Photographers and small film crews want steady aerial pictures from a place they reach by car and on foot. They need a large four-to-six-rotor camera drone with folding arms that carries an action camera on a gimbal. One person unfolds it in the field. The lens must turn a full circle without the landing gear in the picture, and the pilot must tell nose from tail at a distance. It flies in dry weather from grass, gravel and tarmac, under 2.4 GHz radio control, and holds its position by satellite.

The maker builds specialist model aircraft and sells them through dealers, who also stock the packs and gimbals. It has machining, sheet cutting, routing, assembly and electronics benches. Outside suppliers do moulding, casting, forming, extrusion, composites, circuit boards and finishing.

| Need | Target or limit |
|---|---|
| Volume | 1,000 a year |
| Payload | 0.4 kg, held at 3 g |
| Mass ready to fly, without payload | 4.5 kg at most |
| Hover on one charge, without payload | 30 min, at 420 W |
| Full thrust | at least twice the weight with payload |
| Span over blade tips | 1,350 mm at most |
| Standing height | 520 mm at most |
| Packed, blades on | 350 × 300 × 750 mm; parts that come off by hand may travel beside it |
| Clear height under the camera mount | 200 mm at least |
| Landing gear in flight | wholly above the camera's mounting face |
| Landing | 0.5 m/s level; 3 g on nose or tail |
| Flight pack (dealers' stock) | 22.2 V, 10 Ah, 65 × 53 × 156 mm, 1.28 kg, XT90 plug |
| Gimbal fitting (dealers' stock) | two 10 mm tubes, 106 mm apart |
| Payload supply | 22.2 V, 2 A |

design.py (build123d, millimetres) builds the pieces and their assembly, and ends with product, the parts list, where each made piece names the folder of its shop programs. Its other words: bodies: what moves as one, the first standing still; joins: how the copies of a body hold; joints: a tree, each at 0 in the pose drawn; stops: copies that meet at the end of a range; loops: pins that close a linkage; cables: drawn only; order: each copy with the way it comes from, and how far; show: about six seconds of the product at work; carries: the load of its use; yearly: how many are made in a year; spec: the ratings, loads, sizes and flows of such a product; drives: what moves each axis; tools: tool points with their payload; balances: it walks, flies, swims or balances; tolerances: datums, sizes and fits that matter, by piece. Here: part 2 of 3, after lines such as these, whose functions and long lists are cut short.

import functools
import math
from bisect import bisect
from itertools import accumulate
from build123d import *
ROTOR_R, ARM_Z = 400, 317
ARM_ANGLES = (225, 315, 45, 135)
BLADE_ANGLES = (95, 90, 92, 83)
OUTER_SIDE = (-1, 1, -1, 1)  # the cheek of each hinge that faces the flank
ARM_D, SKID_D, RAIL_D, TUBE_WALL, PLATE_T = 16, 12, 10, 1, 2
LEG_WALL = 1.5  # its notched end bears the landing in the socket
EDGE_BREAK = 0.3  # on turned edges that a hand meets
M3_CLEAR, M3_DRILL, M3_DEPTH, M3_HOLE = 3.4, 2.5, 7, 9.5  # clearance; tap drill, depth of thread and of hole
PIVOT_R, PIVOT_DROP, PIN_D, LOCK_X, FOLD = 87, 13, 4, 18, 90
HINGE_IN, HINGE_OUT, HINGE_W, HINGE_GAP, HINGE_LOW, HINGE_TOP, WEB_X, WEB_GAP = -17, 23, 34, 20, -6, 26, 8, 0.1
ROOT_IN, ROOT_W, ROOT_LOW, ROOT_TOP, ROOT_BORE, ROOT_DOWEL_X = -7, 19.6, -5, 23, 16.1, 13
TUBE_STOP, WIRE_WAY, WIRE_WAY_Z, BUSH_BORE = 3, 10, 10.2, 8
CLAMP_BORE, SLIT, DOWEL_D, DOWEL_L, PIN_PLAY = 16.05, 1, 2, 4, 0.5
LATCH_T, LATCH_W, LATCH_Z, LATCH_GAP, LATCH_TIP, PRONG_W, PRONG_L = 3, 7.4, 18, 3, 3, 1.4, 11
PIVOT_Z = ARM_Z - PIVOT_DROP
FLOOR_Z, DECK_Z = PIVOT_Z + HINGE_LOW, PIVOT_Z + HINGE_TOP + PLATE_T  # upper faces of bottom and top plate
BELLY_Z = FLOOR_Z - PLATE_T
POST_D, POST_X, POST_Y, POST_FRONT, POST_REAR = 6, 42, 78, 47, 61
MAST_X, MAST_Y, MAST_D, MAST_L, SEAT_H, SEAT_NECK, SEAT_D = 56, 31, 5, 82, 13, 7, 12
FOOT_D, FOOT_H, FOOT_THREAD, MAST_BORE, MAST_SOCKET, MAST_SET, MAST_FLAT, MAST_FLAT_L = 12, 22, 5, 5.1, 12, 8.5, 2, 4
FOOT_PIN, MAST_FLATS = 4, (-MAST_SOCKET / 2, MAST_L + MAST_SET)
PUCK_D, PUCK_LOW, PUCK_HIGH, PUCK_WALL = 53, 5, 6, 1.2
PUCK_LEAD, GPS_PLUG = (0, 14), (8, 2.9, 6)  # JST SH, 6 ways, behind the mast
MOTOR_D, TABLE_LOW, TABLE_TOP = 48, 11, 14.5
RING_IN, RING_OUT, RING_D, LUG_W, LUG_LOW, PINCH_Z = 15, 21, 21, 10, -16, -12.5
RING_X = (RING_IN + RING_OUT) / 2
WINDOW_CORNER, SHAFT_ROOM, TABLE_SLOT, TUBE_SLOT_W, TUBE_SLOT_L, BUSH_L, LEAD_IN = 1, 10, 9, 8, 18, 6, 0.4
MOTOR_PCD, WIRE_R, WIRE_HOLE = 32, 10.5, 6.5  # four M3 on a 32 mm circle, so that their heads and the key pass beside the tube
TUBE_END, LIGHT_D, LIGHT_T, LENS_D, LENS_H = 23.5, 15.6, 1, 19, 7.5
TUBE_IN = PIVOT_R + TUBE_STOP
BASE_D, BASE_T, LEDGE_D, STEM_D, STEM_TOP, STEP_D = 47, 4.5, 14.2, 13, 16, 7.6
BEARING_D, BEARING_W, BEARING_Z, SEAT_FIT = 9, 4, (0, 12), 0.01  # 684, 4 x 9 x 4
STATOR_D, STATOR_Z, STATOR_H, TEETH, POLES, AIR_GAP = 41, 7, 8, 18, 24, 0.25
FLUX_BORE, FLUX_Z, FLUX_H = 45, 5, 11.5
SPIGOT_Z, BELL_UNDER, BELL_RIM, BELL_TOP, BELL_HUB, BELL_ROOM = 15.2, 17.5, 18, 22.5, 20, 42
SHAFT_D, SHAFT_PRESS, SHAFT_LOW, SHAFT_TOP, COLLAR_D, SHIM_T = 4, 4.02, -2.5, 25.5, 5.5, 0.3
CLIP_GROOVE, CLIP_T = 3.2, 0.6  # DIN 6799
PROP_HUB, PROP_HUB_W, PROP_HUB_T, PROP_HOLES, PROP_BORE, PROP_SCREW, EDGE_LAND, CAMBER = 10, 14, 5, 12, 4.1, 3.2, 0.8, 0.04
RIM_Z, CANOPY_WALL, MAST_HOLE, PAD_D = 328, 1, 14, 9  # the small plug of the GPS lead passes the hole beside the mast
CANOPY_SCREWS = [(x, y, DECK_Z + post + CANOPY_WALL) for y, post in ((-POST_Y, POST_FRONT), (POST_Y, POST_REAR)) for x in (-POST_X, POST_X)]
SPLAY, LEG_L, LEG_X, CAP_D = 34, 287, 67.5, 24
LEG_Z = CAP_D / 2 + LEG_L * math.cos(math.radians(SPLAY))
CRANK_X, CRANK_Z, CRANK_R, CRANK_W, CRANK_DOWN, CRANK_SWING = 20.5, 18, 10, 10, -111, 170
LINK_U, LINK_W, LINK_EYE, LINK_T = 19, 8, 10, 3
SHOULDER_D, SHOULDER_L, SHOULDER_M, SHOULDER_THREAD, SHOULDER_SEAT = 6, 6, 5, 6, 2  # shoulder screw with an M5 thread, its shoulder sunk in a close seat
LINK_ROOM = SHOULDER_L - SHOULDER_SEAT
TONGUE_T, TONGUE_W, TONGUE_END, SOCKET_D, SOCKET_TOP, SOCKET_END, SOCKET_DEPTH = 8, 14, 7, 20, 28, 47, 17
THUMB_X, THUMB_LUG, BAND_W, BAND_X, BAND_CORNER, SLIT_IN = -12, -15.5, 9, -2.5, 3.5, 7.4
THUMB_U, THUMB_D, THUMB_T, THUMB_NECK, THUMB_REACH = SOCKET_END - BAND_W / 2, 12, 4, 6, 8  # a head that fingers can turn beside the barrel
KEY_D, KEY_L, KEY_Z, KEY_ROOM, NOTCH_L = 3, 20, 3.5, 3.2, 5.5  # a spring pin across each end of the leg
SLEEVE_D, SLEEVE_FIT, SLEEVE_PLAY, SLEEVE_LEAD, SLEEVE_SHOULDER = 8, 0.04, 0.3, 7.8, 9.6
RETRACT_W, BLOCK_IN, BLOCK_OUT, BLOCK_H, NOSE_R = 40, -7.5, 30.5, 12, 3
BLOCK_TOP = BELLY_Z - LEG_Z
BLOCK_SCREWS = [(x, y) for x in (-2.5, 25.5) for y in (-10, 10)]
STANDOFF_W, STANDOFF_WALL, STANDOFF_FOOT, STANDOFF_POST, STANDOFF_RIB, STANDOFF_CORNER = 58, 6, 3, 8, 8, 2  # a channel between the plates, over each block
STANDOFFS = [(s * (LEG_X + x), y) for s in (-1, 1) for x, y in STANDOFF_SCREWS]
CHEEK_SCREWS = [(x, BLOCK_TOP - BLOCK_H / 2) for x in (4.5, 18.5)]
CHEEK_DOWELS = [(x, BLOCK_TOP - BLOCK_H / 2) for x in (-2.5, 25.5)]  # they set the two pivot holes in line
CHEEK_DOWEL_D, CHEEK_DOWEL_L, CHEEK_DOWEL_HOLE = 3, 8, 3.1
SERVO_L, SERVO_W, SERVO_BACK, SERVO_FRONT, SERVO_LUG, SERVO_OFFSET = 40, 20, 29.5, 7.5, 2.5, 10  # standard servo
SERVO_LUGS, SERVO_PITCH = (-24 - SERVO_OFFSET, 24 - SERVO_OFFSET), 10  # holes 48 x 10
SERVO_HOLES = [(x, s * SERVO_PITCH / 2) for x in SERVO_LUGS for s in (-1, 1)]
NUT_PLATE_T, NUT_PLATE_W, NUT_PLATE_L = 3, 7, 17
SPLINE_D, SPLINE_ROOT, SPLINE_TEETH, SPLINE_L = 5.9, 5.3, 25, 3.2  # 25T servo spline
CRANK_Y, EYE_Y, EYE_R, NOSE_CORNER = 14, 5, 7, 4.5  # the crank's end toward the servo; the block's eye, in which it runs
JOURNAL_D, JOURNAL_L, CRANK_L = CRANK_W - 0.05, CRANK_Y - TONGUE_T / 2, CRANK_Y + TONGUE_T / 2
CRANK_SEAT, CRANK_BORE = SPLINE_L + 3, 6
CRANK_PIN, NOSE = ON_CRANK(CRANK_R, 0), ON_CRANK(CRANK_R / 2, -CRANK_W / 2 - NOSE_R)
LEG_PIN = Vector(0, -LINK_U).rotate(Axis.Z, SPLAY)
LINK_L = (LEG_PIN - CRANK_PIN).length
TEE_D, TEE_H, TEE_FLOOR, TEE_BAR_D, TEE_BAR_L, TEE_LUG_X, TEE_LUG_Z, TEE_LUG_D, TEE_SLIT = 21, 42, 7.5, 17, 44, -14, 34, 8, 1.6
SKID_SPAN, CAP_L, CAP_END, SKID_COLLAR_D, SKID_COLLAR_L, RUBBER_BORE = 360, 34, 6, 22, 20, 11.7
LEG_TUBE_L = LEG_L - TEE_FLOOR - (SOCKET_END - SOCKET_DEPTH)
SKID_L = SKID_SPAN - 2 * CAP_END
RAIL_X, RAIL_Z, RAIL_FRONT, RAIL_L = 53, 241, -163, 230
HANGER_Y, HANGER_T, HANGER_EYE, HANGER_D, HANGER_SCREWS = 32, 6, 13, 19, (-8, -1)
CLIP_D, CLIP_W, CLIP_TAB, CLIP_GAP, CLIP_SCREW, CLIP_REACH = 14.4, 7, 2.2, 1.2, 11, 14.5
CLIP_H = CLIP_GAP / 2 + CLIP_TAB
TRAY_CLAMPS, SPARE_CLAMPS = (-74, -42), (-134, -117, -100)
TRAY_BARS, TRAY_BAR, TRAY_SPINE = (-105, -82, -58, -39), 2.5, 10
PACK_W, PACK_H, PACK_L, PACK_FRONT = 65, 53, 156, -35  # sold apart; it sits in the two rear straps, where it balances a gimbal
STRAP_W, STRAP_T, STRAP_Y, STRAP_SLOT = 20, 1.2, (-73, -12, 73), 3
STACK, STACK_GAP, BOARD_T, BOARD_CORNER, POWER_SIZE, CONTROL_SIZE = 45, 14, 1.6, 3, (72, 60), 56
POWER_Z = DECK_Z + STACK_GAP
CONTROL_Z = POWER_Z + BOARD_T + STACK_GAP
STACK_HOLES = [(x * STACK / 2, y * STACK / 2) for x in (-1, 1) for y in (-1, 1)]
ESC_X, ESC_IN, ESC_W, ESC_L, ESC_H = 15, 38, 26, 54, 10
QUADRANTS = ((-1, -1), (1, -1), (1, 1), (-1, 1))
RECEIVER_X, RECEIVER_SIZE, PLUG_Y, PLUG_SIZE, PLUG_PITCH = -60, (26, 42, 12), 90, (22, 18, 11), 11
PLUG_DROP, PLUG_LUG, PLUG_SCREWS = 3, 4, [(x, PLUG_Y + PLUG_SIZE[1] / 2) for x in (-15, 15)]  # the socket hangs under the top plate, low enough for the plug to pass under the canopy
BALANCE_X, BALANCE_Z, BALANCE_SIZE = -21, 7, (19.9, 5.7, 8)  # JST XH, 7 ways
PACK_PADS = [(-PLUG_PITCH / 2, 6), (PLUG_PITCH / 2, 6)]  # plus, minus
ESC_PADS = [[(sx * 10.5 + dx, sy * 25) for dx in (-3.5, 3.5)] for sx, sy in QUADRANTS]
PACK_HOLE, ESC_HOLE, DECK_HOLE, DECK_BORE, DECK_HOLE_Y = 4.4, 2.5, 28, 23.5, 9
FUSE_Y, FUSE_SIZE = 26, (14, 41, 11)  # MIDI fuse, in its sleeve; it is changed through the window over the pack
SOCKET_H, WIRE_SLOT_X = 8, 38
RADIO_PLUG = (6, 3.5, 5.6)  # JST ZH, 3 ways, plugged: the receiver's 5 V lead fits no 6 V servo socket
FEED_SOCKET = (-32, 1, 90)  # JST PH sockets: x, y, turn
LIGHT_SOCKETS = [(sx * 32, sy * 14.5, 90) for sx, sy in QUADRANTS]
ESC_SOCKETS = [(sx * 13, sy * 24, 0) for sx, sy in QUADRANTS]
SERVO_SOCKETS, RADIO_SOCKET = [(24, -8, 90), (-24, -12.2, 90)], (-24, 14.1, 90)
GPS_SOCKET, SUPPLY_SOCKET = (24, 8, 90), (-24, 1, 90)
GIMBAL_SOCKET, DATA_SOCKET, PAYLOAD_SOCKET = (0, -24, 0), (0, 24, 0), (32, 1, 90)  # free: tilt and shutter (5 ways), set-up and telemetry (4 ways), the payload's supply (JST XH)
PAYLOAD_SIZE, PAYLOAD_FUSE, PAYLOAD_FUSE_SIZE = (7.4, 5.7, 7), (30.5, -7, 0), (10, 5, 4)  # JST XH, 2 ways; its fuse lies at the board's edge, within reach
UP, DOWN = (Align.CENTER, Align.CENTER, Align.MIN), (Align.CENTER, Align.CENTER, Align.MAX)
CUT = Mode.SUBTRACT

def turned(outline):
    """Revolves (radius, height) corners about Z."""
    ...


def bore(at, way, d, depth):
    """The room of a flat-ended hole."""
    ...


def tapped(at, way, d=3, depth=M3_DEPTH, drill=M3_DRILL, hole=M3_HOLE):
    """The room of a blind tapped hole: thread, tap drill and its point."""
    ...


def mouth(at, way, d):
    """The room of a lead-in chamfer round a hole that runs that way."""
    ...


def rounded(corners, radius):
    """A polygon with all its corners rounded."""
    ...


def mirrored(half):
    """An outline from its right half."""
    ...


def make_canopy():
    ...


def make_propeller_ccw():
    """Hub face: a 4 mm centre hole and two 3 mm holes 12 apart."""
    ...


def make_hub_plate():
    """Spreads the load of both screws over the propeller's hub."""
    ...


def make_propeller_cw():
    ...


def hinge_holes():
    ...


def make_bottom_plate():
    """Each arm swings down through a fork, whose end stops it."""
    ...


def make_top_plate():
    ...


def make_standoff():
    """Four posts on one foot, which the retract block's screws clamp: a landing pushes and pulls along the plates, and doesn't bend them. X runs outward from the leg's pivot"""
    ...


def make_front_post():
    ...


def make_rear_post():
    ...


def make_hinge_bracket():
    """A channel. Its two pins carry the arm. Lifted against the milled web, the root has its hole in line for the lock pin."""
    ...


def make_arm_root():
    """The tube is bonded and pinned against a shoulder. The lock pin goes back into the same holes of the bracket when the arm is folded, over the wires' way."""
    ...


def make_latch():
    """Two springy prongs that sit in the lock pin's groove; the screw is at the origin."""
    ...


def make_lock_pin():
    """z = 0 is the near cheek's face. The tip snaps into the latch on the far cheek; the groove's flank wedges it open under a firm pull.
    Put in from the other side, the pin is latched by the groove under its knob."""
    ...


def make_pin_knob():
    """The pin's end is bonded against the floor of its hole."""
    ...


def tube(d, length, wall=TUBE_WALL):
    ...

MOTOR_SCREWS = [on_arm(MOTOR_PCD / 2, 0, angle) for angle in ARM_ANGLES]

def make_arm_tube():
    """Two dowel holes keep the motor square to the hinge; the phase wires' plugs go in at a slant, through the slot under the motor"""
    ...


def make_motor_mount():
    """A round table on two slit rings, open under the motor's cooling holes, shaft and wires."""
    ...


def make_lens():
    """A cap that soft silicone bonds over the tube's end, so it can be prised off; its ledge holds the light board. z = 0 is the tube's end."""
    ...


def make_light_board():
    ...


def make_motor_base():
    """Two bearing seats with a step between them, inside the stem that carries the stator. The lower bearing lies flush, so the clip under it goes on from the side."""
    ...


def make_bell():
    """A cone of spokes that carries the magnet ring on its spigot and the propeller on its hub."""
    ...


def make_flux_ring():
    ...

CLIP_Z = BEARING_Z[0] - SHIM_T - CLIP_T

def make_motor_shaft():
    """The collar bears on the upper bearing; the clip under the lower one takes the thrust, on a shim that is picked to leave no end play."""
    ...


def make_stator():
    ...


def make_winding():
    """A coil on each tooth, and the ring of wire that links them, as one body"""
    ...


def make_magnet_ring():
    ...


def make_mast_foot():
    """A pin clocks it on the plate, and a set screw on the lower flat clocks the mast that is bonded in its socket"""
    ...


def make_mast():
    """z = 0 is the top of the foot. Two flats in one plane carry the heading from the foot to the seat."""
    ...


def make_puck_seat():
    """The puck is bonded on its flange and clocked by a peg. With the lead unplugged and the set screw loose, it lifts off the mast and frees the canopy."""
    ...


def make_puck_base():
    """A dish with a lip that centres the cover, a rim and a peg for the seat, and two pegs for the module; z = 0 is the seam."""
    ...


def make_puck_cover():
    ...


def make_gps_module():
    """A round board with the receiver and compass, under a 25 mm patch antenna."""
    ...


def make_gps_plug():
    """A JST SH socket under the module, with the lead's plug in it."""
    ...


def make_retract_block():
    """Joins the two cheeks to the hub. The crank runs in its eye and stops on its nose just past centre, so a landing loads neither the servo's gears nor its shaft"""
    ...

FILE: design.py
def retract_cheek(corners, holes, window=None):
    """Two dowels place it on the block."""
    outline = rounded(corners, 3)
    with BuildPart() as cheek:
        with BuildSketch():
            add(outline)
            add(window, mode=CUT)
        extrude(amount=PLATE_T)
        Hole(PIN_D / 2)
        with Locations(CHEEK_DOWELS):
            Hole(CHEEK_DOWEL_HOLE / 2)
        with Locations(CHEEK_SCREWS + holes):
            Hole(M3_CLEAR / 2)
    return cheek.part


def make_servo_cheek():
    window = Pos(CRANK_X - SERVO_OFFSET, CRANK_Z) * RectangleRounded(SERVO_L + 0.6, SERVO_W + 0.6, 1.5)
    return retract_cheek([(-6, -7), (14, -7), (39, 7), (39, 30), (BLOCK_OUT, BLOCK_TOP - 0.5), (BLOCK_IN, BLOCK_TOP - 0.5), (-18, 30), (-18, 7)], [(CRANK_X + x, CRANK_Z + y) for x, y in SERVO_HOLES], window)


def make_plain_cheek():
    window = Pos(CRANK_X, CRANK_Z) * Circle(3.5)  # for the key of the crank's screw
    return retract_cheek([(-6, -7), (16, -7), (BLOCK_OUT, 22), (BLOCK_OUT, BLOCK_TOP - 0.5), (BLOCK_IN, BLOCK_TOP - 0.5), (BLOCK_IN, 4)], [], window)


SPLINE = [tuple(Vector((SPLINE_ROOT if k % 2 else SPLINE_D) / 2, 0).rotate(Axis.Z, k * 180 / SPLINE_TEETH))[:2] for k in range(2 * SPLINE_TEETH)]


def make_crank():
    """25T servo spline at z = 0, in a greased journal; the link passes over its sunk screw"""
    with BuildPart() as crank:
        Cylinder(JOURNAL_D / 2, JOURNAL_L, align=UP)
        with BuildSketch(Plane.XY.offset(JOURNAL_L)):
            SlotCenterPoint((CRANK_R / 2, 0), (0, 0), CRANK_W)
        extrude(amount=TONGUE_T)
        with BuildSketch():
            Polygon(*SPLINE, align=None)
        extrude(amount=SPLINE_L, mode=CUT)
        with Locations((0, 0, CRANK_L)):
            CounterBoreHole(1.6, CRANK_BORE / 2, CRANK_L - CRANK_SEAT)
        with Locations((CRANK_R, 0, CRANK_L)):
            CounterBoreHole(SHOULDER_M / 2, SHOULDER_D / 2, SHOULDER_SEAT)
    return crank.part


def make_nut_plate():
    """Takes both screws of a servo's lug"""
    with BuildPart() as plate:
        with BuildSketch():
            RectangleRounded(NUT_PLATE_W, NUT_PLATE_L, 2)
        extrude(amount=NUT_PLATE_T)
        with GridLocations(0, SERVO_PITCH, 1, 2):
            Hole(1.5)
    return plate.part


def make_link():
    with BuildPart() as link:
        with BuildSketch() as outline:
            SlotCenterPoint((LINK_L / 2, 0), (0, 0), LINK_W)
            with Locations((0, 0), (LINK_L, 0)):
                Circle(LINK_EYE / 2)
            fillet(outline.vertices().filter_by(lambda v: 0 < v.X < LINK_L), LINK_EYE / 2)
        extrude(amount=LINK_T)
        with Locations((0, 0), (LINK_L, 0)):
            Hole(SHOULDER_D / 2)
    return link.part


def holder_profile():
    with BuildSketch(mode=Mode.PRIVATE) as keyhole:
        Circle(SOCKET_D / 2)
        Rectangle(-THUMB_LUG, LUG_W, align=(Align.MAX, Align.CENTER))
    return keyhole.sketch


def make_leg_holder():
    """Z runs up the leg, to the pivot at the origin. A thumb screw pinches a band that two slits free at the socket's mouth, so the leg comes off by hand."""
    section, band, floor = holder_profile(), BAND_W - SOCKET_END, SOCKET_DEPTH - SOCKET_END
    with BuildPart() as holder:
        with BuildSketch(Plane.XY.offset(-SOCKET_END)):
            add(section)
        extrude(amount=SOCKET_END - SOCKET_TOP)
        with BuildSketch(Plane.XZ):
            with Locations((-SOCKET_D / 2, band)):
                RectangleRounded(SOCKET_D, SOCKET_D, BAND_CORNER, align=(Align.MAX, Align.MIN))
        extrude(amount=LUG_W, both=True, mode=CUT)
        with BuildSketch(Plane.XY.offset(-SOCKET_TOP)):
            RectangleRounded(TONGUE_W, TONGUE_T, 1)
        extrude(amount=SOCKET_TOP + TONGUE_END)
        add(bore((0, 0, -SOCKET_END), (0, 0, 1), CLAMP_BORE, SOCKET_DEPTH), mode=CUT)
        with Locations((-SLIT_IN, 0, -SOCKET_END)):
            Box(SOCKET_D, SLIT, SOCKET_END - SOCKET_TOP, align=(Align.MAX, Align.CENTER, Align.MIN), mode=CUT)
        with Locations((BAND_X, 0, band)):
            Box(SOCKET_D, 2 * SOCKET_D, SLIT, align=(Align.MAX, Align.CENTER, Align.MIN), mode=CUT)
        add([bore((0, -SOCKET_D, z), (0, 1, 0), d, 2 * SOCKET_D) for z, d in ((0, SLEEVE_D), (-LINK_U, SHOULDER_M), (floor - KEY_Z, KEY_D))], mode=CUT)
        add(bore((0, -TONGUE_T / 2, -LINK_U), (0, 1, 0), SHOULDER_D, SHOULDER_SEAT), mode=CUT)
        add([bore((THUMB_X, 0, -THUMB_U), (0, way, 0), d, LUG_W) for way, d in ((1, 3), (-1, M3_CLEAR))], mode=CUT)
        add(mouth((0, TONGUE_T / 2, 0), (0, -1, 0), SLEEVE_D), mode=CUT)
    return holder.part


def make_pivot_sleeve():
    """Pressed into the holder up to its shoulder; it runs on the pin from cheek to cheek"""
    r, half, t, lead, shoulder = (SLEEVE_D + SLEEVE_FIT) / 2, RETRACT_W / 2 - SLEEVE_PLAY, TONGUE_T / 2, SLEEVE_LEAD / 2, SLEEVE_SHOULDER / 2
    with BuildPart() as sleeve:
        add(turned([(0, -half), (shoulder - 0.4, -half), (shoulder, 0.4 - half), (shoulder, -t), (r, -t), (r, t), (lead, t + 0.5), (lead, half - 0.4), (lead - 0.4, half), (0, half)]))
        Hole(PIN_D / 2)
    return sleeve.part


# ======== Legs and rails
def make_leg_tube():
    """Pinned in the tee; the notch at its top slips over the holder's pin and keeps the skid fore and aft"""
    plain = tube(ARM_D, LEG_TUBE_L, LEG_WALL)
    with BuildPart() as leg:
        add(plain)
        add(bore((0, -ARM_D, KEY_Z), (0, 1, 0), KEY_ROOM, 2 * ARM_D), mode=CUT)
        with Locations((0, 0, LEG_TUBE_L)):
            Box(KEY_ROOM, ARM_D + 2, NOTCH_L, align=DOWN, mode=CUT)
    return leg.part


def make_skid_tube():
    return tube(SKID_D, SKID_L)


def make_rail():
    """Both ends stay open, so they are chamfered inside and out."""
    plain = tube(RAIL_D, RAIL_L)
    with BuildPart() as rail:
        add(plain)
        chamfer(rail.edges().filter_by(GeomType.CIRCLE), EDGE_BREAK)
    return rail.part


def tee_body():
    with BuildPart() as body:
        add(turned([(0, 0), (TEE_BAR_D / 2 - 0.5, 0), (TEE_D / 2, TEE_FLOOR + 2), (TEE_D / 2, TEE_H), (0, TEE_H)]))
        Cylinder(TEE_BAR_D / 2, TEE_BAR_L, rotation=(90, 0, 0))
        with BuildSketch(Plane.YZ.offset(-TEE_D / 4)):
            with Locations((0, TEE_LUG_Z)):
                Rectangle(LUG_W + 0.2, TEE_LUG_D + 0.4)
        extrude(amount=TEE_LUG_X - TEE_LUG_D / 2 + TEE_D / 4, taper=0.6)
        fillet(body.edges().filter_by(Axis.Y).group_by(Axis.X)[0], TEE_LUG_D / 2 - 0.5)
    return body.part


def tee_slit():
    return extrude(Plane.YZ * Pos(0, TEE_H) * Rectangle(TEE_SLIT - 0.2, TEE_H + 8), TEE_LUG_X - TEE_LUG_D, taper=-0.6, mode=Mode.PRIVATE)


def tee_bore(way, length):
    """One half of the skid's drafted seat, from the middle outward."""
    r = SKID_D / 2 + 0.03
    return Solid.make_cone(r, r + length * math.tan(math.radians(0.5)), length, Plane((0, 0, 0), z_dir=(0, way, 0)))


def make_tee():
    """The skid is bonded in its bar; a screw through the lug pinches the leg, and a pin keeps it from turning."""
    body, slit = tee_body(), tee_slit()
    with BuildPart() as tee:
        add(body)
        add([slit, bore((0, 0, TEE_FLOOR), (0, 0, 1), ARM_D, TEE_H), tee_bore(1, TEE_BAR_L), tee_bore(-1, TEE_BAR_L), bore((TEE_LUG_X, -LUG_W, TEE_LUG_Z), (0, 1, 0), 3.2, 2 * LUG_W)], mode=CUT)
        add(bore((0, -TEE_D, TEE_FLOOR + KEY_Z), (0, 1, 0), KEY_D, 2 * TEE_D), mode=CUT)
        with Locations((0, 0, TEE_H)):
            Cone(ARM_D / 2, ARM_D / 2 + LEAD_IN, LEAD_IN, align=DOWN, mode=CUT)
    return tee.part


def make_skid_cap():
    """A rubber acorn with three grooves; z = 0 is its mouth."""
    r = CAP_D / 2
    with BuildPart() as cap:
        with BuildSketch(Plane.XZ):
            with BuildLine():
                Polyline((0, CAP_L), (0, CAP_L - CAP_END), (RUBBER_BORE / 2, CAP_L - CAP_END), (RUBBER_BORE / 2, 0), (r - 3.5, 0))
                TangentArc((r, 10), (r - 3.5, 0), tangent=(0, -1))
                Line((r, 10), (r, CAP_L - r))
                TangentArc((r, CAP_L - r), (0, CAP_L), tangent=(0, 1))
            make_face()
            with Locations([(r + 0.2, z) for z in (9, 16, 23)]):
                Trapezoid(2.4, 1.8, 65, rotation=90, mode=CUT)
        revolve(axis=Axis.Z)
    return cap.part


def make_skid_collar():
    with BuildPart() as collar:
        Cylinder(SKID_COLLAR_D / 2, SKID_COLLAR_L)
        fillet(collar.edges().filter_by(GeomType.CIRCLE), 3.5)
        Hole(RUBBER_BORE / 2)
    return collar.part


HANGER_H = BELLY_Z - RAIL_Z


def make_hanger():
    """The eye takes a rubber grommet, which grips the rail."""
    inner, outer = HANGER_SCREWS[0] - 3.5, HANGER_SCREWS[1] + 3.5
    with BuildPart() as hanger:
        with BuildSketch() as outline:
            Polygon((-4.5, 0), (outer, 0), (outer, HANGER_H), (inner, HANGER_H), (inner, HANGER_H - 13), (-4.5, HANGER_H - 22), align=None)
            Circle(HANGER_D / 2)
            fillet(outline.vertices().filter_by_position(Axis.Y, 1, HANGER_H - 1), 3)
            Circle(HANGER_EYE / 2, mode=CUT)
        extrude(amount=HANGER_T / 2, both=True)
        add([tapped((x, HANGER_H, 0), (0, -1, 0)) for x in HANGER_SCREWS], mode=CUT)
    return hanger.part


def rail_clamp_body():
    with BuildPart() as clamp:
        with BuildSketch() as outline:
            Circle(CLIP_D / 2)
            Rectangle(CLIP_REACH, 2 * CLIP_H, align=(Align.MIN, Align.CENTER))
            fillet(outline.vertices().filter_by_position(Axis.X, 1, CLIP_D / 2), 0.8)
        half = extrude(amount=CLIP_W / 2, taper=0.6)
        mirror(half, Plane.XY)
        r, end = RAIL_D / 2, CLIP_W / 2
        add(turned([(0, -end), (r + LEAD_IN, -end), (r, LEAD_IN - end), (r, end - LEAD_IN), (r + LEAD_IN, end), (0, end)]), mode=CUT)
        Box(CLIP_REACH + 1, CLIP_GAP, CLIP_W, align=(Align.MIN, Align.CENTER, Align.CENTER), mode=CUT)
    return clamp.part


def make_rail_clamp():
    body = rail_clamp_body()
    with BuildPart() as clamp:
        add(body)
        add(bore((CLIP_SCREW, -CLIP_D, 0), (0, 1, 0), 3.2, 2 * CLIP_D), mode=CUT)
    return clamp.part


def make_tray():
    """The lattice that carries a gimbal, on the four clamp screws and the two holes of its spine."""
    (nose, front, middle, rear), b, ear, spine = TRAY_BARS, TRAY_BAR / 2, RAIL_X - CLIP_SCREW + 3.8, TRAY_SPINE / 2
    first, second = TRAY_CLAMPS
    outline = rounded(mirrored([(spine, nose - 11), (spine, nose - b), (21, nose - b), (28, front - b), (35, first - 4), (ear, first - 4), (ear, first + 4), (41, first + 7),
                                (41, second - 7), (ear, second - 4), (ear, second + 4.5), (12, rear + b), (spine, rear + 12)]), 1.5)
    windows = [rounded(corners, 1.5) for corners in (
        [(spine, nose + b), (19.3, nose + b), (25.3, front - b), (spine, front - b)], [(spine, front + b), (18, front + b), (18, middle - b), (spine, middle - b)],
        [(20.5, front + b), (27, front + b), (36, first - 1), (36, middle - b), (20.5, middle - b)], [(spine, middle + b), (18, middle + b), (18, rear - b), (spine, rear - b)],
        [(20.5, middle + b), (36, middle + b), (36, rear - b), (20.5, rear - b)])]
    with BuildPart() as tray:
        with BuildSketch():
            add(outline)
            add(windows + [w.rotate(Axis.Y, 180) for w in windows], mode=CUT)
        extrude(amount=PLATE_T)
        with Locations([(s * (RAIL_X - CLIP_SCREW), y) for s in (-1, 1) for y in TRAY_CLAMPS] + [(0, nose - 6), (0, rear + 6)]):
            Hole(M3_CLEAR / 2)
    return tray.part


# ======== Boards
def stack_board(width, depth):
    with BuildPart() as board:
        with BuildSketch():
            RectangleRounded(width, depth, BOARD_CORNER)
        extrude(amount=BOARD_T)
        with Locations(STACK_HOLES):
            Hole(1.6)
    return board.part


def make_power_board():
    blank = stack_board(*POWER_SIZE)
    with BuildPart() as board:
        add(blank)
        with Locations(PACK_PADS):
            Hole(PACK_HOLE / 2)
        with Locations(sum(ESC_PADS, [])):
            Hole(ESC_HOLE / 2)
    return board.part


def make_flight_controller():
    return stack_board(CONTROL_SIZE, CONTROL_SIZE)


# ======== Bought parts
def make_screw(kind, length):
    """M3 socket screws: ISO 7380 button, ISO 4762 cap, ISO 4026 set screw."""
    head = {"button": [(1.5, 0), (2.85, 0), (2.85, 0.25), (2.6, 0.66), (2, 1.25), (1.2, 1.65), (0, 1.65)], "cap": [(1.5, 0), (2.75, 0), (2.75, 2.7), (2.5, 3), (0, 3)], "set": [(1.5, -0.3), (1.2, 0), (0, 0)]}[kind]
    with BuildPart() as screw:
        add(turned([(0, -length), (1.15, -length), (1.5, 0.35 - length), *head]))
        with BuildSketch(Plane.XY.offset(head[-1][1])):
            RegularPolygon({"button": 1, "cap": 1.25, "set": 0.75}[kind], 6, major_radius=False)
        extrude(amount=-1.1, mode=CUT)
    return screw.part


def make_shoulder_screw():
    r, m, end = SHOULDER_D / 2 - 0.02, SHOULDER_M / 2, -SHOULDER_L - SHOULDER_THREAD
    with BuildPart() as screw:
        add(turned([(0, end), (m, end), (m, -SHOULDER_L), (r, -SHOULDER_L), (r, 0), (5, 0), (5, 4.5), (0, 4.5)]))
        with BuildSketch(Plane.XY.offset(4.5)):
            RegularPolygon(1.5, 6, major_radius=False)
        extrude(amount=-2.5, mode=CUT)
    return screw.part


def make_thumb_screw():
    """Its collar bears on the lug, and carries the head clear of the holder's barrel."""
    r, neck, top = THUMB_D / 2, THUMB_NECK / 2, THUMB_REACH + THUMB_T
    with BuildPart() as screw:
        add(turned([(0, -LUG_W), (1.5, -LUG_W), (1.5, 0), (neck, 0), (neck, THUMB_REACH), (r - 0.4, THUMB_REACH), (r, THUMB_REACH + 0.4), (r, top - 0.4), (r - 0.4, top), (0, top)]))
    return screw.part


def make_cheek_dowel():
    with BuildPart() as pin:
        Cylinder(CHEEK_DOWEL_D / 2, CHEEK_DOWEL_L, align=UP)
        chamfer(pin.edges().filter_by(GeomType.CIRCLE), 0.3)
    return pin.part


def make_lock_nut():
    with BuildPart() as nut:
        with BuildSketch():
            RegularPolygon(2.75, 6, major_radius=False)
        extrude(amount=2.4)
        Cylinder(2.5, 4, align=UP)
        Hole(1.5)
    return nut.part


def ring(outside, inside, high):
    with BuildPart() as plain:
        Cylinder(outside / 2, high, align=UP)
        Hole(inside / 2)
    return plain.part


def make_bearing_ring(outer):
    far, near = (BEARING_D / 2, 2.82) if outer else (SHAFT_D / 2, 2.8)
    with BuildPart() as race:
        add(turned([(far, 0), (near, 0), (near, 1.4), (near - 0.3, 1.7), (near - 0.3, BEARING_W - 1.7), (near, BEARING_W - 1.4), (near, BEARING_W), (far, BEARING_W)]))
    return race.part


def make_e_clip():
    with BuildPart() as clip:
        with BuildSketch():
            Circle(3.5)
            Circle(CLIP_GROOVE / 2, mode=CUT)
            Rectangle(4, 2.7, align=(Align.MIN, Align.CENTER), mode=CUT)
        extrude(amount=CLIP_T)
    return clip.part


def make_clevis_pin(grip):
    """A 4 mm headed pin with a groove for a DIN 6799 clip; z = 0 is under its head."""
    r, g, groove = PIN_D / 2 - 0.02, CLIP_GROOVE / 2, -grip - PIN_PLAY
    with BuildPart() as pin:
        add(turned([(0, 1.2), (3, 1.2), (3, 0), (r, 0), (r, groove), (g, groove), (g, groove - 0.65), (r, groove - 0.65), (r, groove - 2.1), (r - 0.4, groove - 2.5), (0, groove - 2.5)]))
    return pin.part


def make_spring_pin(d, length):
    """ISO 8752, as fitted: it springs against the wall of a drilled hole."""
    with BuildPart() as pin:
        Cylinder(d / 2, length, align=UP)
        chamfer(pin.edges().filter_by(GeomType.CIRCLE), 0.2)
        Hole(0.3 * d)
    return pin.part


def make_grommet(inside, hole, wall):
    t, lip = wall / 2, hole / 2 + 1.5
    with BuildPart() as grommet:
        add(turned([(inside / 2, -t - 1.5), (lip, -t - 1.5), (lip, -t), (hole / 2, -t), (hole / 2, t), (lip, t), (lip, t + 1.5), (inside / 2, t + 1.5)]))
    return grommet.part


def make_board_spacer():
    with BuildPart() as spacer:
        with BuildSketch():
            RegularPolygon(2.75, 6, major_radius=False)
        extrude(amount=STACK_GAP)
        Hole(1.5)
    return spacer.part


def make_damper():
    """A rubber bobbin with an M3 stud below and an M3 socket above."""
    with BuildPart() as damper:
        add(turned([(0, -6), (1.5, -6), (1.5, 0), (3.5, 0), (3.5, 3), (3, 4), (3, STACK_GAP - 4), (3.5, STACK_GAP - 3), (3.5, STACK_GAP), (1.5, STACK_GAP), (1.5, STACK_GAP - 6), (0, STACK_GAP - 6)]))
    return damper.part


def make_servo_case():
    """Z is the output's axis, from the face of the lugs."""
    with BuildPart() as case:
        with BuildSketch(Plane.XY.offset(-SERVO_BACK)):
            with Locations((-SERVO_OFFSET, 0)):
                RectangleRounded(SERVO_L, SERVO_W, 1.5)
        extrude(amount=SERVO_BACK + SERVO_FRONT)
        with BuildSketch():
            with Locations((-SERVO_OFFSET, 0)):
                RectangleRounded(54, SERVO_W - 1.5, 2)
            with Locations(SERVO_HOLES):
                Circle(1.8, mode=CUT)
        extrude(amount=-SERVO_LUG)
        add(bore((0, 0, SERVO_FRONT), (0, 0, -1), SPLINE_D + 0.1, 8), mode=CUT)
        with Locations((-SERVO_OFFSET, 0, -SERVO_BACK)):
            with GridLocations(SERVO_L - 5, SERVO_W - 5, 2, 2):
                Cylinder(1.6, 1, align=UP, mode=CUT)
        with Locations((SERVO_L / 2 - SERVO_OFFSET, 0, 4 - SERVO_BACK)):
            Box(3, 6, 4)
    return case.part


SPLINE_Z = RETRACT_W / 2 + PLATE_T - CRANK_Y


def make_servo_output():
    with BuildPart() as output:
        Cylinder(SPLINE_D / 2, SPLINE_Z, align=UP)
        with BuildSketch(Plane.XY.offset(SPLINE_Z)):
            Polygon(*SPLINE, align=None)
        extrude(amount=SPLINE_L)
        add(bore((0, 0, SPLINE_Z + SPLINE_L), (0, 0, -1), 3, 7), mode=CUT)
    return output.part


def brick(width, length, height, radius=1.5):
    """A cased unit, standing on z = 0."""
    with BuildPart() as unit:
        Box(width, length, height, align=UP)
        fillet(unit.edges().filter_by(Axis.Y), radius)
    return unit.part


def make_battery():
    """The balance lead's plug is tucked against the pack's rear end."""
    pack = brick(PACK_W, PACK_L, PACK_H, 4)
    with BuildPart() as battery:
        add(pack)
        with Locations((BALANCE_X, PACK_L / 2, BALANCE_Z)):
            Box(*BALANCE_SIZE, align=(Align.CENTER, Align.MIN, Align.MIN))
    return battery.part


def make_power_socket():
    """An XT90 socket on a foot with two M3 nuts; z = 0 is the face that is screwed to the plate."""
    body, span = brick(*PLUG_SIZE, 3), 2 * PLUG_SCREWS[1][0]
    with BuildPart() as socket:
        with BuildSketch():
            RectangleRounded(span + 9, PLUG_SIZE[1], 3)
        extrude(amount=-PLUG_LUG)
        with GridLocations(span, 0, 2, 1):
            Hole(1.5)
        with Locations((0, 0, -PLUG_DROP - PLUG_SIZE[2])):
            add(body)
    return socket.part


def make_speed_controller():
    """A sleeved board under a finned heat spreader."""
    body = brick(ESC_W, ESC_L, ESC_H)
    with BuildPart() as controller:
        add(body)
        with Locations((0, 0, ESC_H)):
            with GridLocations(3.5, 0, 6, 1):
                Box(1.8, ESC_L - 20, 3, mode=CUT)
    return controller.part


def make_socket(ways):
    """A JST PH socket with its keyed plug in it."""
    with BuildPart() as socket:
        Box(2 * ways + 1.9, 4.5, SOCKET_H - 2, align=UP)
        Box(2 * ways + 0.6, 3, SOCKET_H, align=UP)
    return socket.part


def make_radio_socket():
    """A JST ZH socket with its keyed plug in it."""
    length, width, height = RADIO_PLUG
    with BuildPart() as socket:
        Box(length, width, height - 1.1, align=UP)
        Box(length - 0.6, width - 1, height, align=UP)
    return socket.part


def make_payload_socket():
    """A JST XH socket of 2 ways, open for the payload's plug."""
    length, width, height = PAYLOAD_SIZE
    with BuildPart() as socket:
        Box(length, width, height, align=UP)
        with Locations((0, 0, 1)):
            Box(length - 1.6, width - 1.6, height, align=UP, mode=CUT)
        with GridLocations(2.5, 0, 2, 1):
            Cylinder(0.35, height - 1, align=UP)
    return socket.part


def make_strap(slack):
    """A closed band through two slots; z = 0 is the bottom plate's upper face."""
    w, low, t = PACK_W / 2, -PLATE_T - PACK_H, STRAP_T

    def loop(grow):
        with BuildSketch(Plane.XZ, mode=Mode.PRIVATE) as inside:
            if slack:
                with BuildLine():
                    Polyline((-w - grow, -6), (-w - grow, grow), (w + grow, grow), (w + grow, -6))
                    Spline((w + grow, -6), (w - 5 + grow, -27 - grow / 2), (0, -42 - grow), (5 - w - grow, -27 - grow / 2), (-w - grow, -6), tangents=((0, -1), (0, 1)))
                make_face()
            else:
                with Locations((0, grow)):
                    Rectangle(2 * (w + grow), 2 * grow - low - 0.1, align=(Align.CENTER, Align.MAX))
                fillet(inside.vertices().group_by(Axis.Y)[0], 4 + grow)
        return inside.sketch

    band = loop(t) - loop(0)
    with BuildPart() as strap:
        extrude(band, STRAP_W / 2, both=True)
    return strap.part


# ======== Places
def facing(at, way, x=None):
    """The place whose +Z points that way."""
    return Plane(at, x_dir=x, z_dir=way).location


def point(place, *at):
    return tuple(round(v, 4) for v in (place * Pos(*at)).position)


def heading(place, *way):
    return tuple(round(v, 6) for v in ((place * Pos(*way)).position - place.position).normalized())


WORLD, UPRIGHT, OVER = Location(), Rot(90, 0, 0), Rot(180, 0, 0)
ARMS = [Rot(0, 0, angle) for angle in ARM_ANGLES]
HINGES = [arm * Pos(PIVOT_R, 0, PIVOT_Z) for arm in ARMS]
PODS = [arm * Pos(ROTOR_R, 0, ARM_Z) for arm in ARMS]
TIPS = [pod * Pos(TUBE_END, 0, 0) * Rot(0, 90, 0) for pod in PODS]
MOTORS = [pod * Pos(0, 0, TABLE_TOP) for pod in PODS]
ROTORS = [motor * Rot(0, 0, angle) for motor, angle in zip(MOTORS, BLADE_ANGLES)]
CHEEKS = [hinge * facing((0, s * HINGE_W / 2, 0), (0, s, 0), (-s, 0, 0)) for hinge, s in zip(HINGES, OUTER_SIDE)]  # Z out of the cheek, Y up
LOCKS = [cheek * Pos(-s * LOCK_X, 0, 0) for cheek, s in zip(CHEEKS, OUTER_SIDE)]
RETRACTS = [Rot(0, 0, angle) * Pos(LEG_X, 0, LEG_Z) for angle in (0, 180)]
SERVOS = [retract * Pos(CRANK_X, RETRACT_W / 2 + PLATE_T, CRANK_Z) * UPRIGHT for retract in RETRACTS]
CRANKS = [servo * Pos(0, 0, SPLINE_Z) * Rot(0, 0, CRANK_DOWN) for servo in SERVOS]
LEGS = [retract * Rot(0, -SPLAY, 0) for retract in RETRACTS]
SKIDS = [leg * Pos(0, 0, -LEG_L) for leg in LEGS]
HANGERS = [Pos(s * RAIL_X, y, RAIL_Z) * Rot(0, 0, 90 - 90 * s) * UPRIGHT for s in (1, -1) for y in (-HANGER_Y, HANGER_Y)]
CLAMPS = [facing((s * RAIL_X, y, RAIL_Z), (0, s, 0), (-s, 0, 0)) for s in (1, -1) for y in TRAY_CLAMPS]  # X along the tabs, Y the screw's head
SPARES = [facing((s * RAIL_X, y, RAIL_Z), (0, s, 0), (0, 0, -1)) for s in (1, -1) for y in SPARE_CLAMPS]
MAST = Pos(MAST_X, MAST_Y, DECK_Z + FOOT_H)
PUCK = MAST * Pos(0, 0, MAST_L + SEAT_H + PUCK_LOW)
UNDER_DECK = Pos(0, 0, DECK_Z - PLATE_T)
ON_POWER, ON_CONTROL = Pos(0, 0, POWER_Z + BOARD_T), Pos(0, 0, CONTROL_Z + BOARD_T)
ESCS = [Pos(sx * ESC_X, sy * (ESC_IN + ESC_L / 2), DECK_Z) for sx, sy in QUADRANTS]
seated = lambda board, x, y, turn: board * Pos(x, y) * Rot(0, 0, turn)

if __name__ == "__main__":
    button6, button8, button10, button12 = (make_screw("button", length) for length in (6, 8, 10, 12))
    cap10, cap16 = (make_screw("cap", length) for length in (10, 16))
    set4, shoulder_screw, thumb_screw, lock_nut = make_screw("set", 4), make_shoulder_screw(), make_thumb_screw(), make_lock_nut()
    dowel, key, grommet = make_spring_pin(DOWEL_D, DOWEL_L), make_spring_pin(KEY_D, KEY_L), make_grommet(RAIL_D - 0.3, HANGER_EYE, HANGER_T)
    e_clip, arm_pin, leg_pin = make_e_clip(), make_clevis_pin(HINGE_W), make_clevis_pin(RETRACT_W + 2 * PLATE_T)
    outer_ring, inner_ring, shim = make_bearing_ring(True), make_bearing_ring(False), ring(5.5, SHAFT_D + 0.1, SHIM_T)
    wire_sleeve, tube_bush = ring(WIRE_HOLE + 0.2, WIRE_HOLE - 0.8, TABLE_TOP + BASE_T - ARM_D / 2 + TUBE_WALL), ring(WIRE_WAY + 0.4, BUSH_BORE, BUSH_L)
    bracket, root, latch, lock_pin, knob, standoff = make_hinge_bracket(), make_arm_root(), make_latch(), make_lock_pin(), make_pin_knob(), make_standoff()
    arm_tube, mount, lens, light_board = make_arm_tube(), make_motor_mount(), make_lens(), make_light_board()

    base, stator, winding, shaft, bell, flux_ring, magnets = make_motor_base(), make_stator(), make_winding(), make_motor_shaft(), make_bell(), make_flux_ring(), make_magnet_ring()
    ccw, cw, hub_plate, front_post, rear_post = make_propeller_ccw(), make_propeller_cw(), make_hub_plate(), make_front_post(), make_rear_post()
    block, servo_cheek, plain_cheek, servo_case, servo_output = make_retract_block(), make_servo_cheek(), make_plain_cheek(), make_servo_case(), make_servo_output()
    crank, link, holder, sleeve, nut_plate, cheek_dowel = make_crank(), make_link(), make_leg_holder(), make_pivot_sleeve(), make_nut_plate(), make_cheek_dowel()
    leg_tube, tee, skid_tube, cap, collar = make_leg_tube(), make_tee(), make_skid_tube(), make_skid_cap(), make_skid_collar()
    hanger, rail, clamp, strap = make_hanger(), make_rail(), make_rail_clamp(), make_strap(False)
    spacer, damper, esc, socket2, socket3, socket7 = make_board_spacer(), make_damper(), make_speed_controller(), make_socket(2), make_socket(3), make_socket(7)
    link_turn = math.degrees(math.atan2(LEG_PIN.Y - CRANK_PIN.Y, LEG_PIN.X - CRANK_PIN.X))
    assembly = Compound(children=[
        Pos(0, 0, BELLY_Z) * make_bottom_plate(),  # Bottom plate-1
        Pos(0, 0, DECK_Z - PLATE_T) * make_top_plate(),  # Top plate-1
        *[hinge * bracket for hinge in HINGES],  # Hinge bracket
        *[retract * Pos(0, 0, BLOCK_TOP + PLATE_T) * standoff for retract in RETRACTS],  # Standoff
        *[Pos(x, y, BELLY_Z) * OVER * button8 for x, y in hinge_holes() + STANDOFFS],  # Bottom plate screw, thread lock
        *[Pos(x, y, DECK_Z) * button8 for x, y in hinge_holes() + STANDOFFS],  # Top plate screw, thread lock
        *[cheek * Pos(0, 0, -HINGE_W) * OVER * arm_pin for cheek in CHEEKS],  # Arm pivot pin
        *[cheek * Pos(0, 0, PIN_PLAY) * Rot(0, 0, -90) * e_clip for cheek in CHEEKS],  # Arm pivot clip
        *[lock * Pos(0, LATCH_Z, -HINGE_W - LATCH_T) * latch for lock in LOCKS],  # Latch
        *[lock * Pos(0, LATCH_Z, -HINGE_W - LATCH_T) * OVER * button8 for lock in LOCKS],  # Latch screw, thread lock
        *[lock * lock_pin for lock in LOCKS],  # Lock pin
        *[lock * knob for lock in LOCKS],  # Pin knob
        *[hinge * root for hinge in HINGES],  # Arm root
        *[hinge * facing((ROOT_DOWEL_X, ROOT_W / 2, PIVOT_DROP), (0, -1, 0)) * dowel for hinge in HINGES],  # Root dowel
        *[arm * Pos(TUBE_IN, 0, ARM_Z) * Rot(0, 90, 0) * arm_tube for arm in ARMS],  # Arm tube
        *[hinge * Pos(ROOT_IN, 0, WIRE_WAY_Z) * Rot(0, 90, 0) * tube_bush for hinge in HINGES],  # Cable grommet
        *[pod * mount for pod in PODS],  # Motor mount
        *[pod * facing((x, LUG_W / 2, PINCH_Z), (0, 1, 0)) * cap10 for pod in PODS for x in (-RING_X, RING_X)],  # Mount pinch screw, thread lock
        *[pod * facing((-RING_X, RING_D / 2, 0), (0, -1, 0)) * dowel for pod in PODS],  # Mount dowel
        *[tip * light_board for tip in TIPS],  # Light board
        *[tip * lens for tip in TIPS[:2]],  # Green lens
        *[tip * lens for tip in TIPS[2:]],  # Red lens
        *[motor * base for motor in MOTORS],  # Motor base
        *[pod * Pos(x, y, TABLE_LOW) * OVER * button8 for pod in PODS for x, y in MOTOR_SCREWS],  # Motor screw, thread lock
        *[pod * Pos(-WIRE_R, 0, ARM_D / 2 - TUBE_WALL) * wire_sleeve for pod in PODS],  # Wire bush
        *[motor * Pos(0, 0, STATOR_Z) * stator for motor in MOTORS],  # Stator
        *[motor * Pos(0, 0, STATOR_Z) * winding for motor in MOTORS],  # Winding
        *[motor * Pos(0, 0, z) * outer_ring for motor in MOTORS for z in BEARING_Z],  # Bearing outer ring
        *[motor * Pos(0, 0, z) * inner_ring for motor in MOTORS for z in BEARING_Z],  # Bearing inner ring
        *[rotor * shaft for rotor in ROTORS],  # Motor shaft
        *[rotor * Pos(0, 0, CLIP_Z + CLIP_T) * shim for rotor in ROTORS],  # Shaft shim
        *[motor * Pos(0, 0, CLIP_Z) * Rot(0, 0, 90) * e_clip for motor in MOTORS],  # Shaft clip
        *[rotor * bell for rotor in ROTORS],  # Bell
        *[rotor * Pos(0, 0, FLUX_Z) * flux_ring for rotor in ROTORS],  # Flux ring
        *[rotor * Pos(0, 0, STATOR_Z) * magnets for rotor in ROTORS],  # Rotor magnets
        *[rotor * Pos(0, 0, BELL_TOP) * ccw for rotor in ROTORS[::2]],  # Propeller CCW
        *[rotor * Pos(0, 0, BELL_TOP) * cw for rotor in ROTORS[1::2]],  # Propeller CW
        *[rotor * Pos(0, 0, BELL_TOP + PROP_HUB_T) * hub_plate for rotor in ROTORS],  # Hub plate
        *[rotor * Pos(s * PROP_HOLES / 2, 0, BELL_TOP + PROP_HUB_T + PLATE_T) * button12 for rotor in ROTORS for s in (-1, 1)],  # Hub screw, thread lock
        *[retract * block for retract in RETRACTS],  # Retract block
        *[retract * Pos(x, y, BLOCK_TOP + PLATE_T + STANDOFF_FOOT) * button10 for retract in RETRACTS for x, y in BLOCK_SCREWS],  # Block screw, thread lock
        *[retract * Pos(0, RETRACT_W / 2 + PLATE_T, 0) * UPRIGHT * servo_cheek for retract in RETRACTS],  # Servo cheek
        *[retract * Pos(0, -RETRACT_W / 2, 0) * UPRIGHT * plain_cheek for retract in RETRACTS],  # Plain cheek
        *[retract * facing((x, s * (RETRACT_W / 2 + PLATE_T), z), (0, s, 0)) * button8 for retract in RETRACTS for s in (1, -1) for x, z in CHEEK_SCREWS],  # Cheek screw, thread lock
        *[retract * facing((x, s * (RETRACT_W / 2 + PLATE_T), z), (0, -s, 0)) * cheek_dowel for retract in RETRACTS for s in (1, -1) for x, z in CHEEK_DOWELS],  # Cheek dowel
        *[servo * servo_case for servo in SERVOS],  # Servo case
        *[servo * Pos(x, y, -SERVO_LUG) * OVER * button8 for servo in SERVOS for x, y in SERVO_HOLES],  # Servo screw, thread lock
        *[servo * Pos(x, 0, PLATE_T) * nut_plate for servo in SERVOS for x in SERVO_LUGS],  # Nut plate
        *[place * Pos(0, 0, -SPLINE_Z) * servo_output for place in CRANKS],  # Servo output
        *[place * crank for place in CRANKS],  # Crank
        *[place * Pos(0, 0, CRANK_SEAT) * button8 for place in CRANKS],  # Crank screw, thread lock
        *[place * Pos(CRANK_R, 0, CRANK_L + LINK_ROOM) * shoulder_screw for place in CRANKS],  # Crank pin, thread lock
        *[retract * Pos(CRANK_PIN.X, (LINK_T - TONGUE_T - LINK_ROOM) / 2, CRANK_PIN.Y) * UPRIGHT * Rot(0, 0, link_turn) * link for retract in RETRACTS],  # Link
        *[leg * facing((0, -TONGUE_T / 2 - LINK_ROOM, -LINK_U), (0, -1, 0)) * shoulder_screw for leg in LEGS],  # Link pin, thread lock
        *[leg * holder for leg in LEGS],  # Leg holder
        *[leg * UPRIGHT * sleeve for leg in LEGS],  # Pivot sleeve
        *[retract * UPRIGHT * Pos(0, 0, RETRACT_W / 2 + PLATE_T) * leg_pin for retract in RETRACTS],  # Leg pivot pin
        *[retract * UPRIGHT * Pos(0, 0, -RETRACT_W / 2 - PLATE_T - PIN_PLAY - CLIP_T) * Rot(0, 0, 90) * e_clip for retract in RETRACTS],  # Leg pivot clip
        *[leg * facing((THUMB_X, -LUG_W / 2, -THUMB_U), (0, -1, 0)) * thumb_screw for leg in LEGS],  # Thumb screw
        *[leg * Pos(0, KEY_L / 2, SOCKET_DEPTH - SOCKET_END - KEY_Z) * UPRIGHT * key for leg in LEGS],  # Holder key
        *[skid * Pos(0, KEY_L / 2, TEE_FLOOR + KEY_Z) * UPRIGHT * key for skid in SKIDS],  # Tee key
        *[skid * Pos(0, 0, TEE_FLOOR) * leg_tube for skid in SKIDS],  # Leg tube
        *[skid * tee for skid in SKIDS],  # Tee
        *[skid * facing((TEE_LUG_X, -LUG_W / 2 - 0.04, TEE_LUG_Z), (0, -1, 0)) * cap16 for skid in SKIDS],  # Tee screw
        *[skid * facing((TEE_LUG_X, LUG_W / 2 + 0.04, TEE_LUG_Z), (0, 1, 0), (0, 0, 1)) * lock_nut for skid in SKIDS],  # Tee nut
        *[skid * UPRIGHT * Pos(0, 0, -SKID_L / 2) * skid_tube for skid in SKIDS],  # Skid tube
        *[skid * facing((0, s * (TEE_BAR_L + SKID_COLLAR_L) / 2, 0), (0, s, 0)) * collar for skid in SKIDS for s in (1, -1)],  # Skid collar
        *[skid * facing((0, s * (SKID_SPAN / 2 - CAP_L), 0), (0, s, 0)) * cap for skid in SKIDS for s in (1, -1)],  # Skid cap
        *[place * hanger for place in HANGERS],  # Hanger
        *[place * facing((x, HANGER_H + PLATE_T, 0), (0, 1, 0)) * button8 for place in HANGERS for x in HANGER_SCREWS],  # Hanger screw, thread lock
        *[place * grommet for place in HANGERS],  # Grommet
        *[facing((s * RAIL_X, RAIL_FRONT, RAIL_Z), (0, 1, 0)) * rail for s in (1, -1)],  # Rail
        *[place * clamp for place in CLAMPS + SPARES],  # Rail clamp
        *[Pos(s * (RAIL_X - CLIP_SCREW), y, RAIL_Z + CLIP_H) * button12 for s in (1, -1) for y in TRAY_CLAMPS],  # Tray screw
        *[Pos(s * (RAIL_X - CLIP_SCREW), y, RAIL_Z - CLIP_H - PLATE_T) * OVER * lock_nut for s in (1, -1) for y in TRAY_CLAMPS],  # Tray nut
        *[place * facing((CLIP_SCREW, CLIP_H, 0), (0, 1, 0)) * button10 for place in SPARES],  # Clamp screw
        *[place * facing((CLIP_SCREW, -CLIP_H, 0), (0, -1, 0), (0, 0, 1)) * lock_nut for place in SPARES],  # Clamp nut
        Pos(0, 0, RAIL_Z - CLIP_H - PLATE_T) * make_tray(),  # Tray-1
        Pos(0, STRAP_Y[0], FLOOR_Z) * make_strap(True),  # Front strap-1
        *[Pos(0, y, FLOOR_Z) * strap for y in STRAP_Y[1:]],  # Battery strap
        Pos(0, PACK_FRONT + PACK_L / 2, BELLY_Z - PACK_H) * make_battery(),  # Battery-1
        UNDER_DECK * Pos(0, PLUG_Y + PLUG_SIZE[1] / 2) * make_power_socket(),  # Power socket-1
        *[Pos(x, y, DECK_Z) * button6 for x, y in PLUG_SCREWS],  # Socket screw, thread lock
        UNDER_DECK * Pos(0, PLUG_Y + PLUG_SIZE[1] * 1.5, 0.5 - PLUG_DROP - PLUG_SIZE[2]) * brick(PLUG_SIZE[0] - 1, PLUG_SIZE[1], PLUG_SIZE[2] - 1, 3),  # Battery plug-1
        UNDER_DECK * Pos(PACK_PADS[0][0], FUSE_Y + FUSE_SIZE[1] / 2, -FUSE_SIZE[2]) * brick(*FUSE_SIZE, 3),  # Main fuse-1
        Pos(0, DECK_HOLE_Y, DECK_Z - PLATE_T / 2) * make_grommet(DECK_BORE, DECK_HOLE, PLATE_T),  # Deck grommet-1
        *[Pos(x, y, DECK_Z) * spacer for x, y in STACK_HOLES],  # Board spacer
        *[Pos(x, y, DECK_Z - PLATE_T) * OVER * button8 for x, y in STACK_HOLES],  # Spacer screw, thread lock
        Pos(0, 0, POWER_Z) * make_power_board(),  # Power board-1
        *[ON_POWER * Pos(x, y) * damper for x, y in STACK_HOLES],  # Damper
        Pos(0, 0, CONTROL_Z) * make_flight_controller(),  # Flight controller-1
        *[ON_CONTROL * Pos(x, y) * button6 for x, y in STACK_HOLES],  # Board screw, thread lock
        *[seated(ON_CONTROL, *spot) * socket3 for spot in ESC_SOCKETS + SERVO_SOCKETS],  # Signal socket
        seated(ON_CONTROL, *RADIO_SOCKET) * make_radio_socket(),  # Radio socket-1
        *[seated(ON_POWER, *spot) * socket2 for spot in LIGHT_SOCKETS],  # Light socket
        *[seated(board, *spot) * socket7 for board, spot in ((ON_POWER, FEED_SOCKET), (ON_CONTROL, SUPPLY_SOCKET))],  # Seven-way socket
        seated(ON_CONTROL, *GPS_SOCKET) * make_socket(6),  # Six-way socket-1
        seated(ON_POWER, *PAYLOAD_SOCKET) * make_payload_socket(),  # Payload socket-1
        seated(ON_POWER, *PAYLOAD_FUSE) * brick(*PAYLOAD_FUSE_SIZE, 0.5),  # Payload fuse-1
        *[place * esc for place in ESCS],  # Speed controller
        Pos(RECEIVER_X, 0, DECK_Z) * brick(*RECEIVER_SIZE),  # Receiver-1
        *[Pos(x, -POST_Y, DECK_Z) * front_post for x in (-POST_X, POST_X)],  # Front post
        *[Pos(x, POST_Y, DECK_Z) * rear_post for x in (-POST_X, POST_X)],  # Rear post
        *[Pos(x, y, DECK_Z - PLATE_T) * OVER * button8 for x, y, _ in CANOPY_SCREWS],  # Post screw, thread lock
        Pos(0, 0, RIM_Z) * make_canopy(),  # Canopy-1
        *[Pos(*at) * button6 for at in CANOPY_SCREWS],  # Canopy screw, nylon patch
        Pos(MAST_X, MAST_Y, DECK_Z) * make_mast_foot(),  # Mast foot-1
        Pos(MAST_X, MAST_Y, DECK_Z - PLATE_T) * OVER * button6,  # Foot screw, thread lock-1
        UNDER_DECK * Pos(MAST_X, MAST_Y + FOOT_PIN) * dowel,  # Foot dowel-1
        MAST * make_mast(),  # Mast-1
        MAST * facing((MAST_FLAT + 4, 0, MAST_FLATS[0]), (1, 0, 0)) * set4,  # Mast screw, thread lock-1
        MAST * facing((MAST_FLAT + 4, 0, MAST_FLATS[1]), (1, 0, 0)) * set4,  # Seat screw, thread lock-1
        MAST * Pos(0, 0, MAST_L) * make_puck_seat(),  # Puck seat-1
        PUCK * make_puck_base(),  # Puck base-1
        PUCK * Pos(0, 0, PUCK_WALL - PUCK_LOW) * make_gps_module(),  # GPS module-1
        PUCK * Pos(*PUCK_LEAD, PUCK_WALL - PUCK_LOW) * make_gps_plug(),  # GPS plug-1
        PUCK * make_puck_cover(),  # Puck cover-1
    ])


# ======== The product
LOCKED = ", thread lock"


def copies(name, count=1, group=0):
    """The names of one group of a piece's copies."""
    return [f"{name}-{group * count + k + 1}" for k in range(count)]


def of(group, *names):
    """The copies that belong to one arm or leg; a name may come with its count."""
    return [copy for name in names for copy in (copies(name, 1, group) if isinstance(name, str) else copies(*name, group))]


def made(name, material, finish, **more):
    return {name: {"folder": name.lower().replace(" ", "_"), "material": material, "finish": finish, **more}}


def bought(what, *names, **more):
    return {name: {"bought": what, **more} for name in names}


def thread(male, start, end, d=3, pitch=0.5, x=0):
    return {"male": male, "d": d, "pitch": pitch, "from": [x, 0, start], "to": [x, 0, end]}


LAMINATE, ALLOY, NYLON = "phenolic laminate", "aluminium 6061-T6", "PA6-GF30"
CARBON, BLACK, GUNMETAL = "#232427 plastic", "#1b1b1d anodised", "#665f5d anodised"
SERVO = "standard retract servo 6 V 1 N m, 25T spline, metal gears, with potentiometer"
XT90 = "XT90-S anti-spark connector pair, 90 A, with screw-on socket"
STATOR = "wound stator 41 x 8 of a brushless outrunner, 18 slots, 380 KV, 22.2 V 450 W, sensorless"
pieces = {
    **made("Bottom plate", LAMINATE, CARBON), **made("Top plate", LAMINATE, CARBON), **made("Tray", LAMINATE, CARBON), **made("Servo cheek", ALLOY, BLACK), **made("Plain cheek", ALLOY, BLACK),
    **made("Arm tube", ALLOY, BLACK), **made("Leg tube", ALLOY, BLACK), **made("Skid tube", ALLOY, BLACK), **made("Rail", ALLOY, BLACK),
    **made("Hinge bracket", ALLOY, BLACK), **made("Arm root", ALLOY, BLACK), **made("Motor mount", ALLOY, GUNMETAL), **made("Standoff", ALLOY, BLACK), **made("Front post", ALLOY, BLACK), **made("Rear post", ALLOY, BLACK),
    **made("Latch", "acetal (POM)", "dark grey plastic", flexible=True), **made("Lock pin", "stainless steel 420", "stainless steel"), **made("Pin knob", ALLOY, GUNMETAL),
    **made("Motor base", ALLOY, GUNMETAL), **made("Bell", ALLOY, "#77777a anodised"), **made("Flux ring", "mild steel S235", "blackened steel"), **made("Motor shaft", "stainless steel 420", "stainless steel"),
    **made("Propeller CCW", NYLON, "#3c3d40 plastic"), **made("Propeller CW", NYLON, "#3c3d40 plastic"), **made("Hub plate", ALLOY, BLACK),
    "Green lens": {"folder": "lens", "material": "PC", "finish": "#22e53a plastic"}, "Red lens": {"folder": "lens", "material": "PC", "finish": "#d8231c plastic"},
    **made("Light board", "FR4", "white plastic"), **made("Power board", "FR4", "green plastic"), **made("Flight controller", "FR4", "green plastic"),
    **made("Canopy", "ABS", "#2c2d34 paint"), **made("Mast foot", ALLOY, BLACK),
    **made("Mast", ALLOY, "aluminium"), **made("Puck seat", ALLOY, GUNMETAL),
    **made("Puck base", "ASA", "white plastic"), **made("Puck cover", "ASA", "white plastic"),
    **made("Retract block", ALLOY, BLACK), **made("Crank", ALLOY, BLACK), **made("Link", ALLOY, BLACK), **made("Nut plate", ALLOY, BLACK), **made("Leg holder", ALLOY, BLACK), **made("Pivot sleeve", "brass C360", "brass"),
    **made("Tee", NYLON, "black plastic"), **made("Skid cap", "rubber EPDM", "black rubber"), **made("Skid collar", "rubber EPDM", "black rubber"), **made("Hanger", ALLOY, BLACK), **made("Rail clamp", NYLON, "black plastic"),
    **bought("ISO7380 M3x8", *(name + " screw" + LOCKED for name in ("Bottom plate", "Top plate", "Latch", "Motor", "Cheek", "Hanger", "Spacer", "Post", "Servo", "Crank")), finish="blackened steel"),
    **bought("ISO7380 M3x6", "Board screw" + LOCKED, "Foot screw" + LOCKED, "Socket screw" + LOCKED, "Canopy screw, nylon patch", finish="blackened steel"),
    **bought("ISO7380 M3x10", "Clamp screw", "Block screw" + LOCKED, finish="blackened steel"), **bought("ISO7380 M3x12", "Tray screw", "Hub screw" + LOCKED, finish="blackened steel"),
    **bought("ISO4762 M3x10", "Mount pinch screw" + LOCKED, finish="blackened steel"), **bought("ISO4026 M3x4", "Seat screw" + LOCKED, "Mast screw" + LOCKED, material="stainless steel 316", finish="stainless steel"),  # A4, hardly magnetic: one lies close under the compass
    **bought("ISO4762 M3x16", "Tee screw", finish="blackened steel"),
    **bought("ISO10511 M3", "Tee nut", "Tray nut", "Clamp nut", finish="blackened steel"),
    **bought("DIN6799 3.2", "Arm pivot clip", "Leg pivot clip", "Shaft clip"), **bought("BEARING 684", "Bearing outer ring", "Bearing inner ring"), **bought("ISO2338 3x8", "Cheek dowel"),
    **bought("spring pin ISO 8752 2 x 4", "Root dowel", "Mount dowel", "Foot dowel", material="stainless spring steel 301", finish="stainless steel"),
    **bought("spring pin ISO 8752 3 x 20", "Holder key", "Tee key", material="stainless spring steel 301", finish="stainless steel"),
    **bought("shim washer 4 x 5.5 x 0.3", "Shaft shim", material="spring steel", finish="steel"),
    **bought("grooved clevis pin 4 x 37, hardened stainless", "Arm pivot pin", material="stainless steel 420", finish="stainless steel"),
    **bought("grooved clevis pin 4 x 47, hardened stainless", "Leg pivot pin", material="stainless steel 420", finish="stainless steel"),
    **bought("socket shoulder screw 6 x 6, M5, class 12.9", "Crank pin" + LOCKED, "Link pin" + LOCKED, material="alloy steel 42CrMo4", finish="blackened steel", threads=[thread(True, -SHOULDER_L, -SHOULDER_L - SHOULDER_THREAD, SHOULDER_M, 0.8)]),
    **bought("knurled thumb screw M3 x 10, head 12 x 4 on a collar 6 x 8, with nylon patch", "Thumb screw", material="mild steel S235", finish="blackened steel", threads=[thread(True, 0, -LUG_W)]),
    **bought("rubber grommet 10 x 13 x 6", "Grommet", material="rubber EPDM", finish="black rubber"), **bought("rubber grommet 23.5 x 28 x 2", "Deck grommet", material="rubber EPDM", finish="black rubber"),
    **bought("rubber cable grommet 10.4 x 8 x 6", "Cable grommet", material="rubber EPDM", finish="black rubber"), **bought("silicone insulating bush 6.7 x 5.7 x 12", "Wire bush", material="silicone", finish="black rubber"),
    **bought("aluminium hexagon spacer M3 x 14", "Board spacer", material=ALLOY, finish="aluminium", threads=[thread(False, 0, STACK_GAP)]),
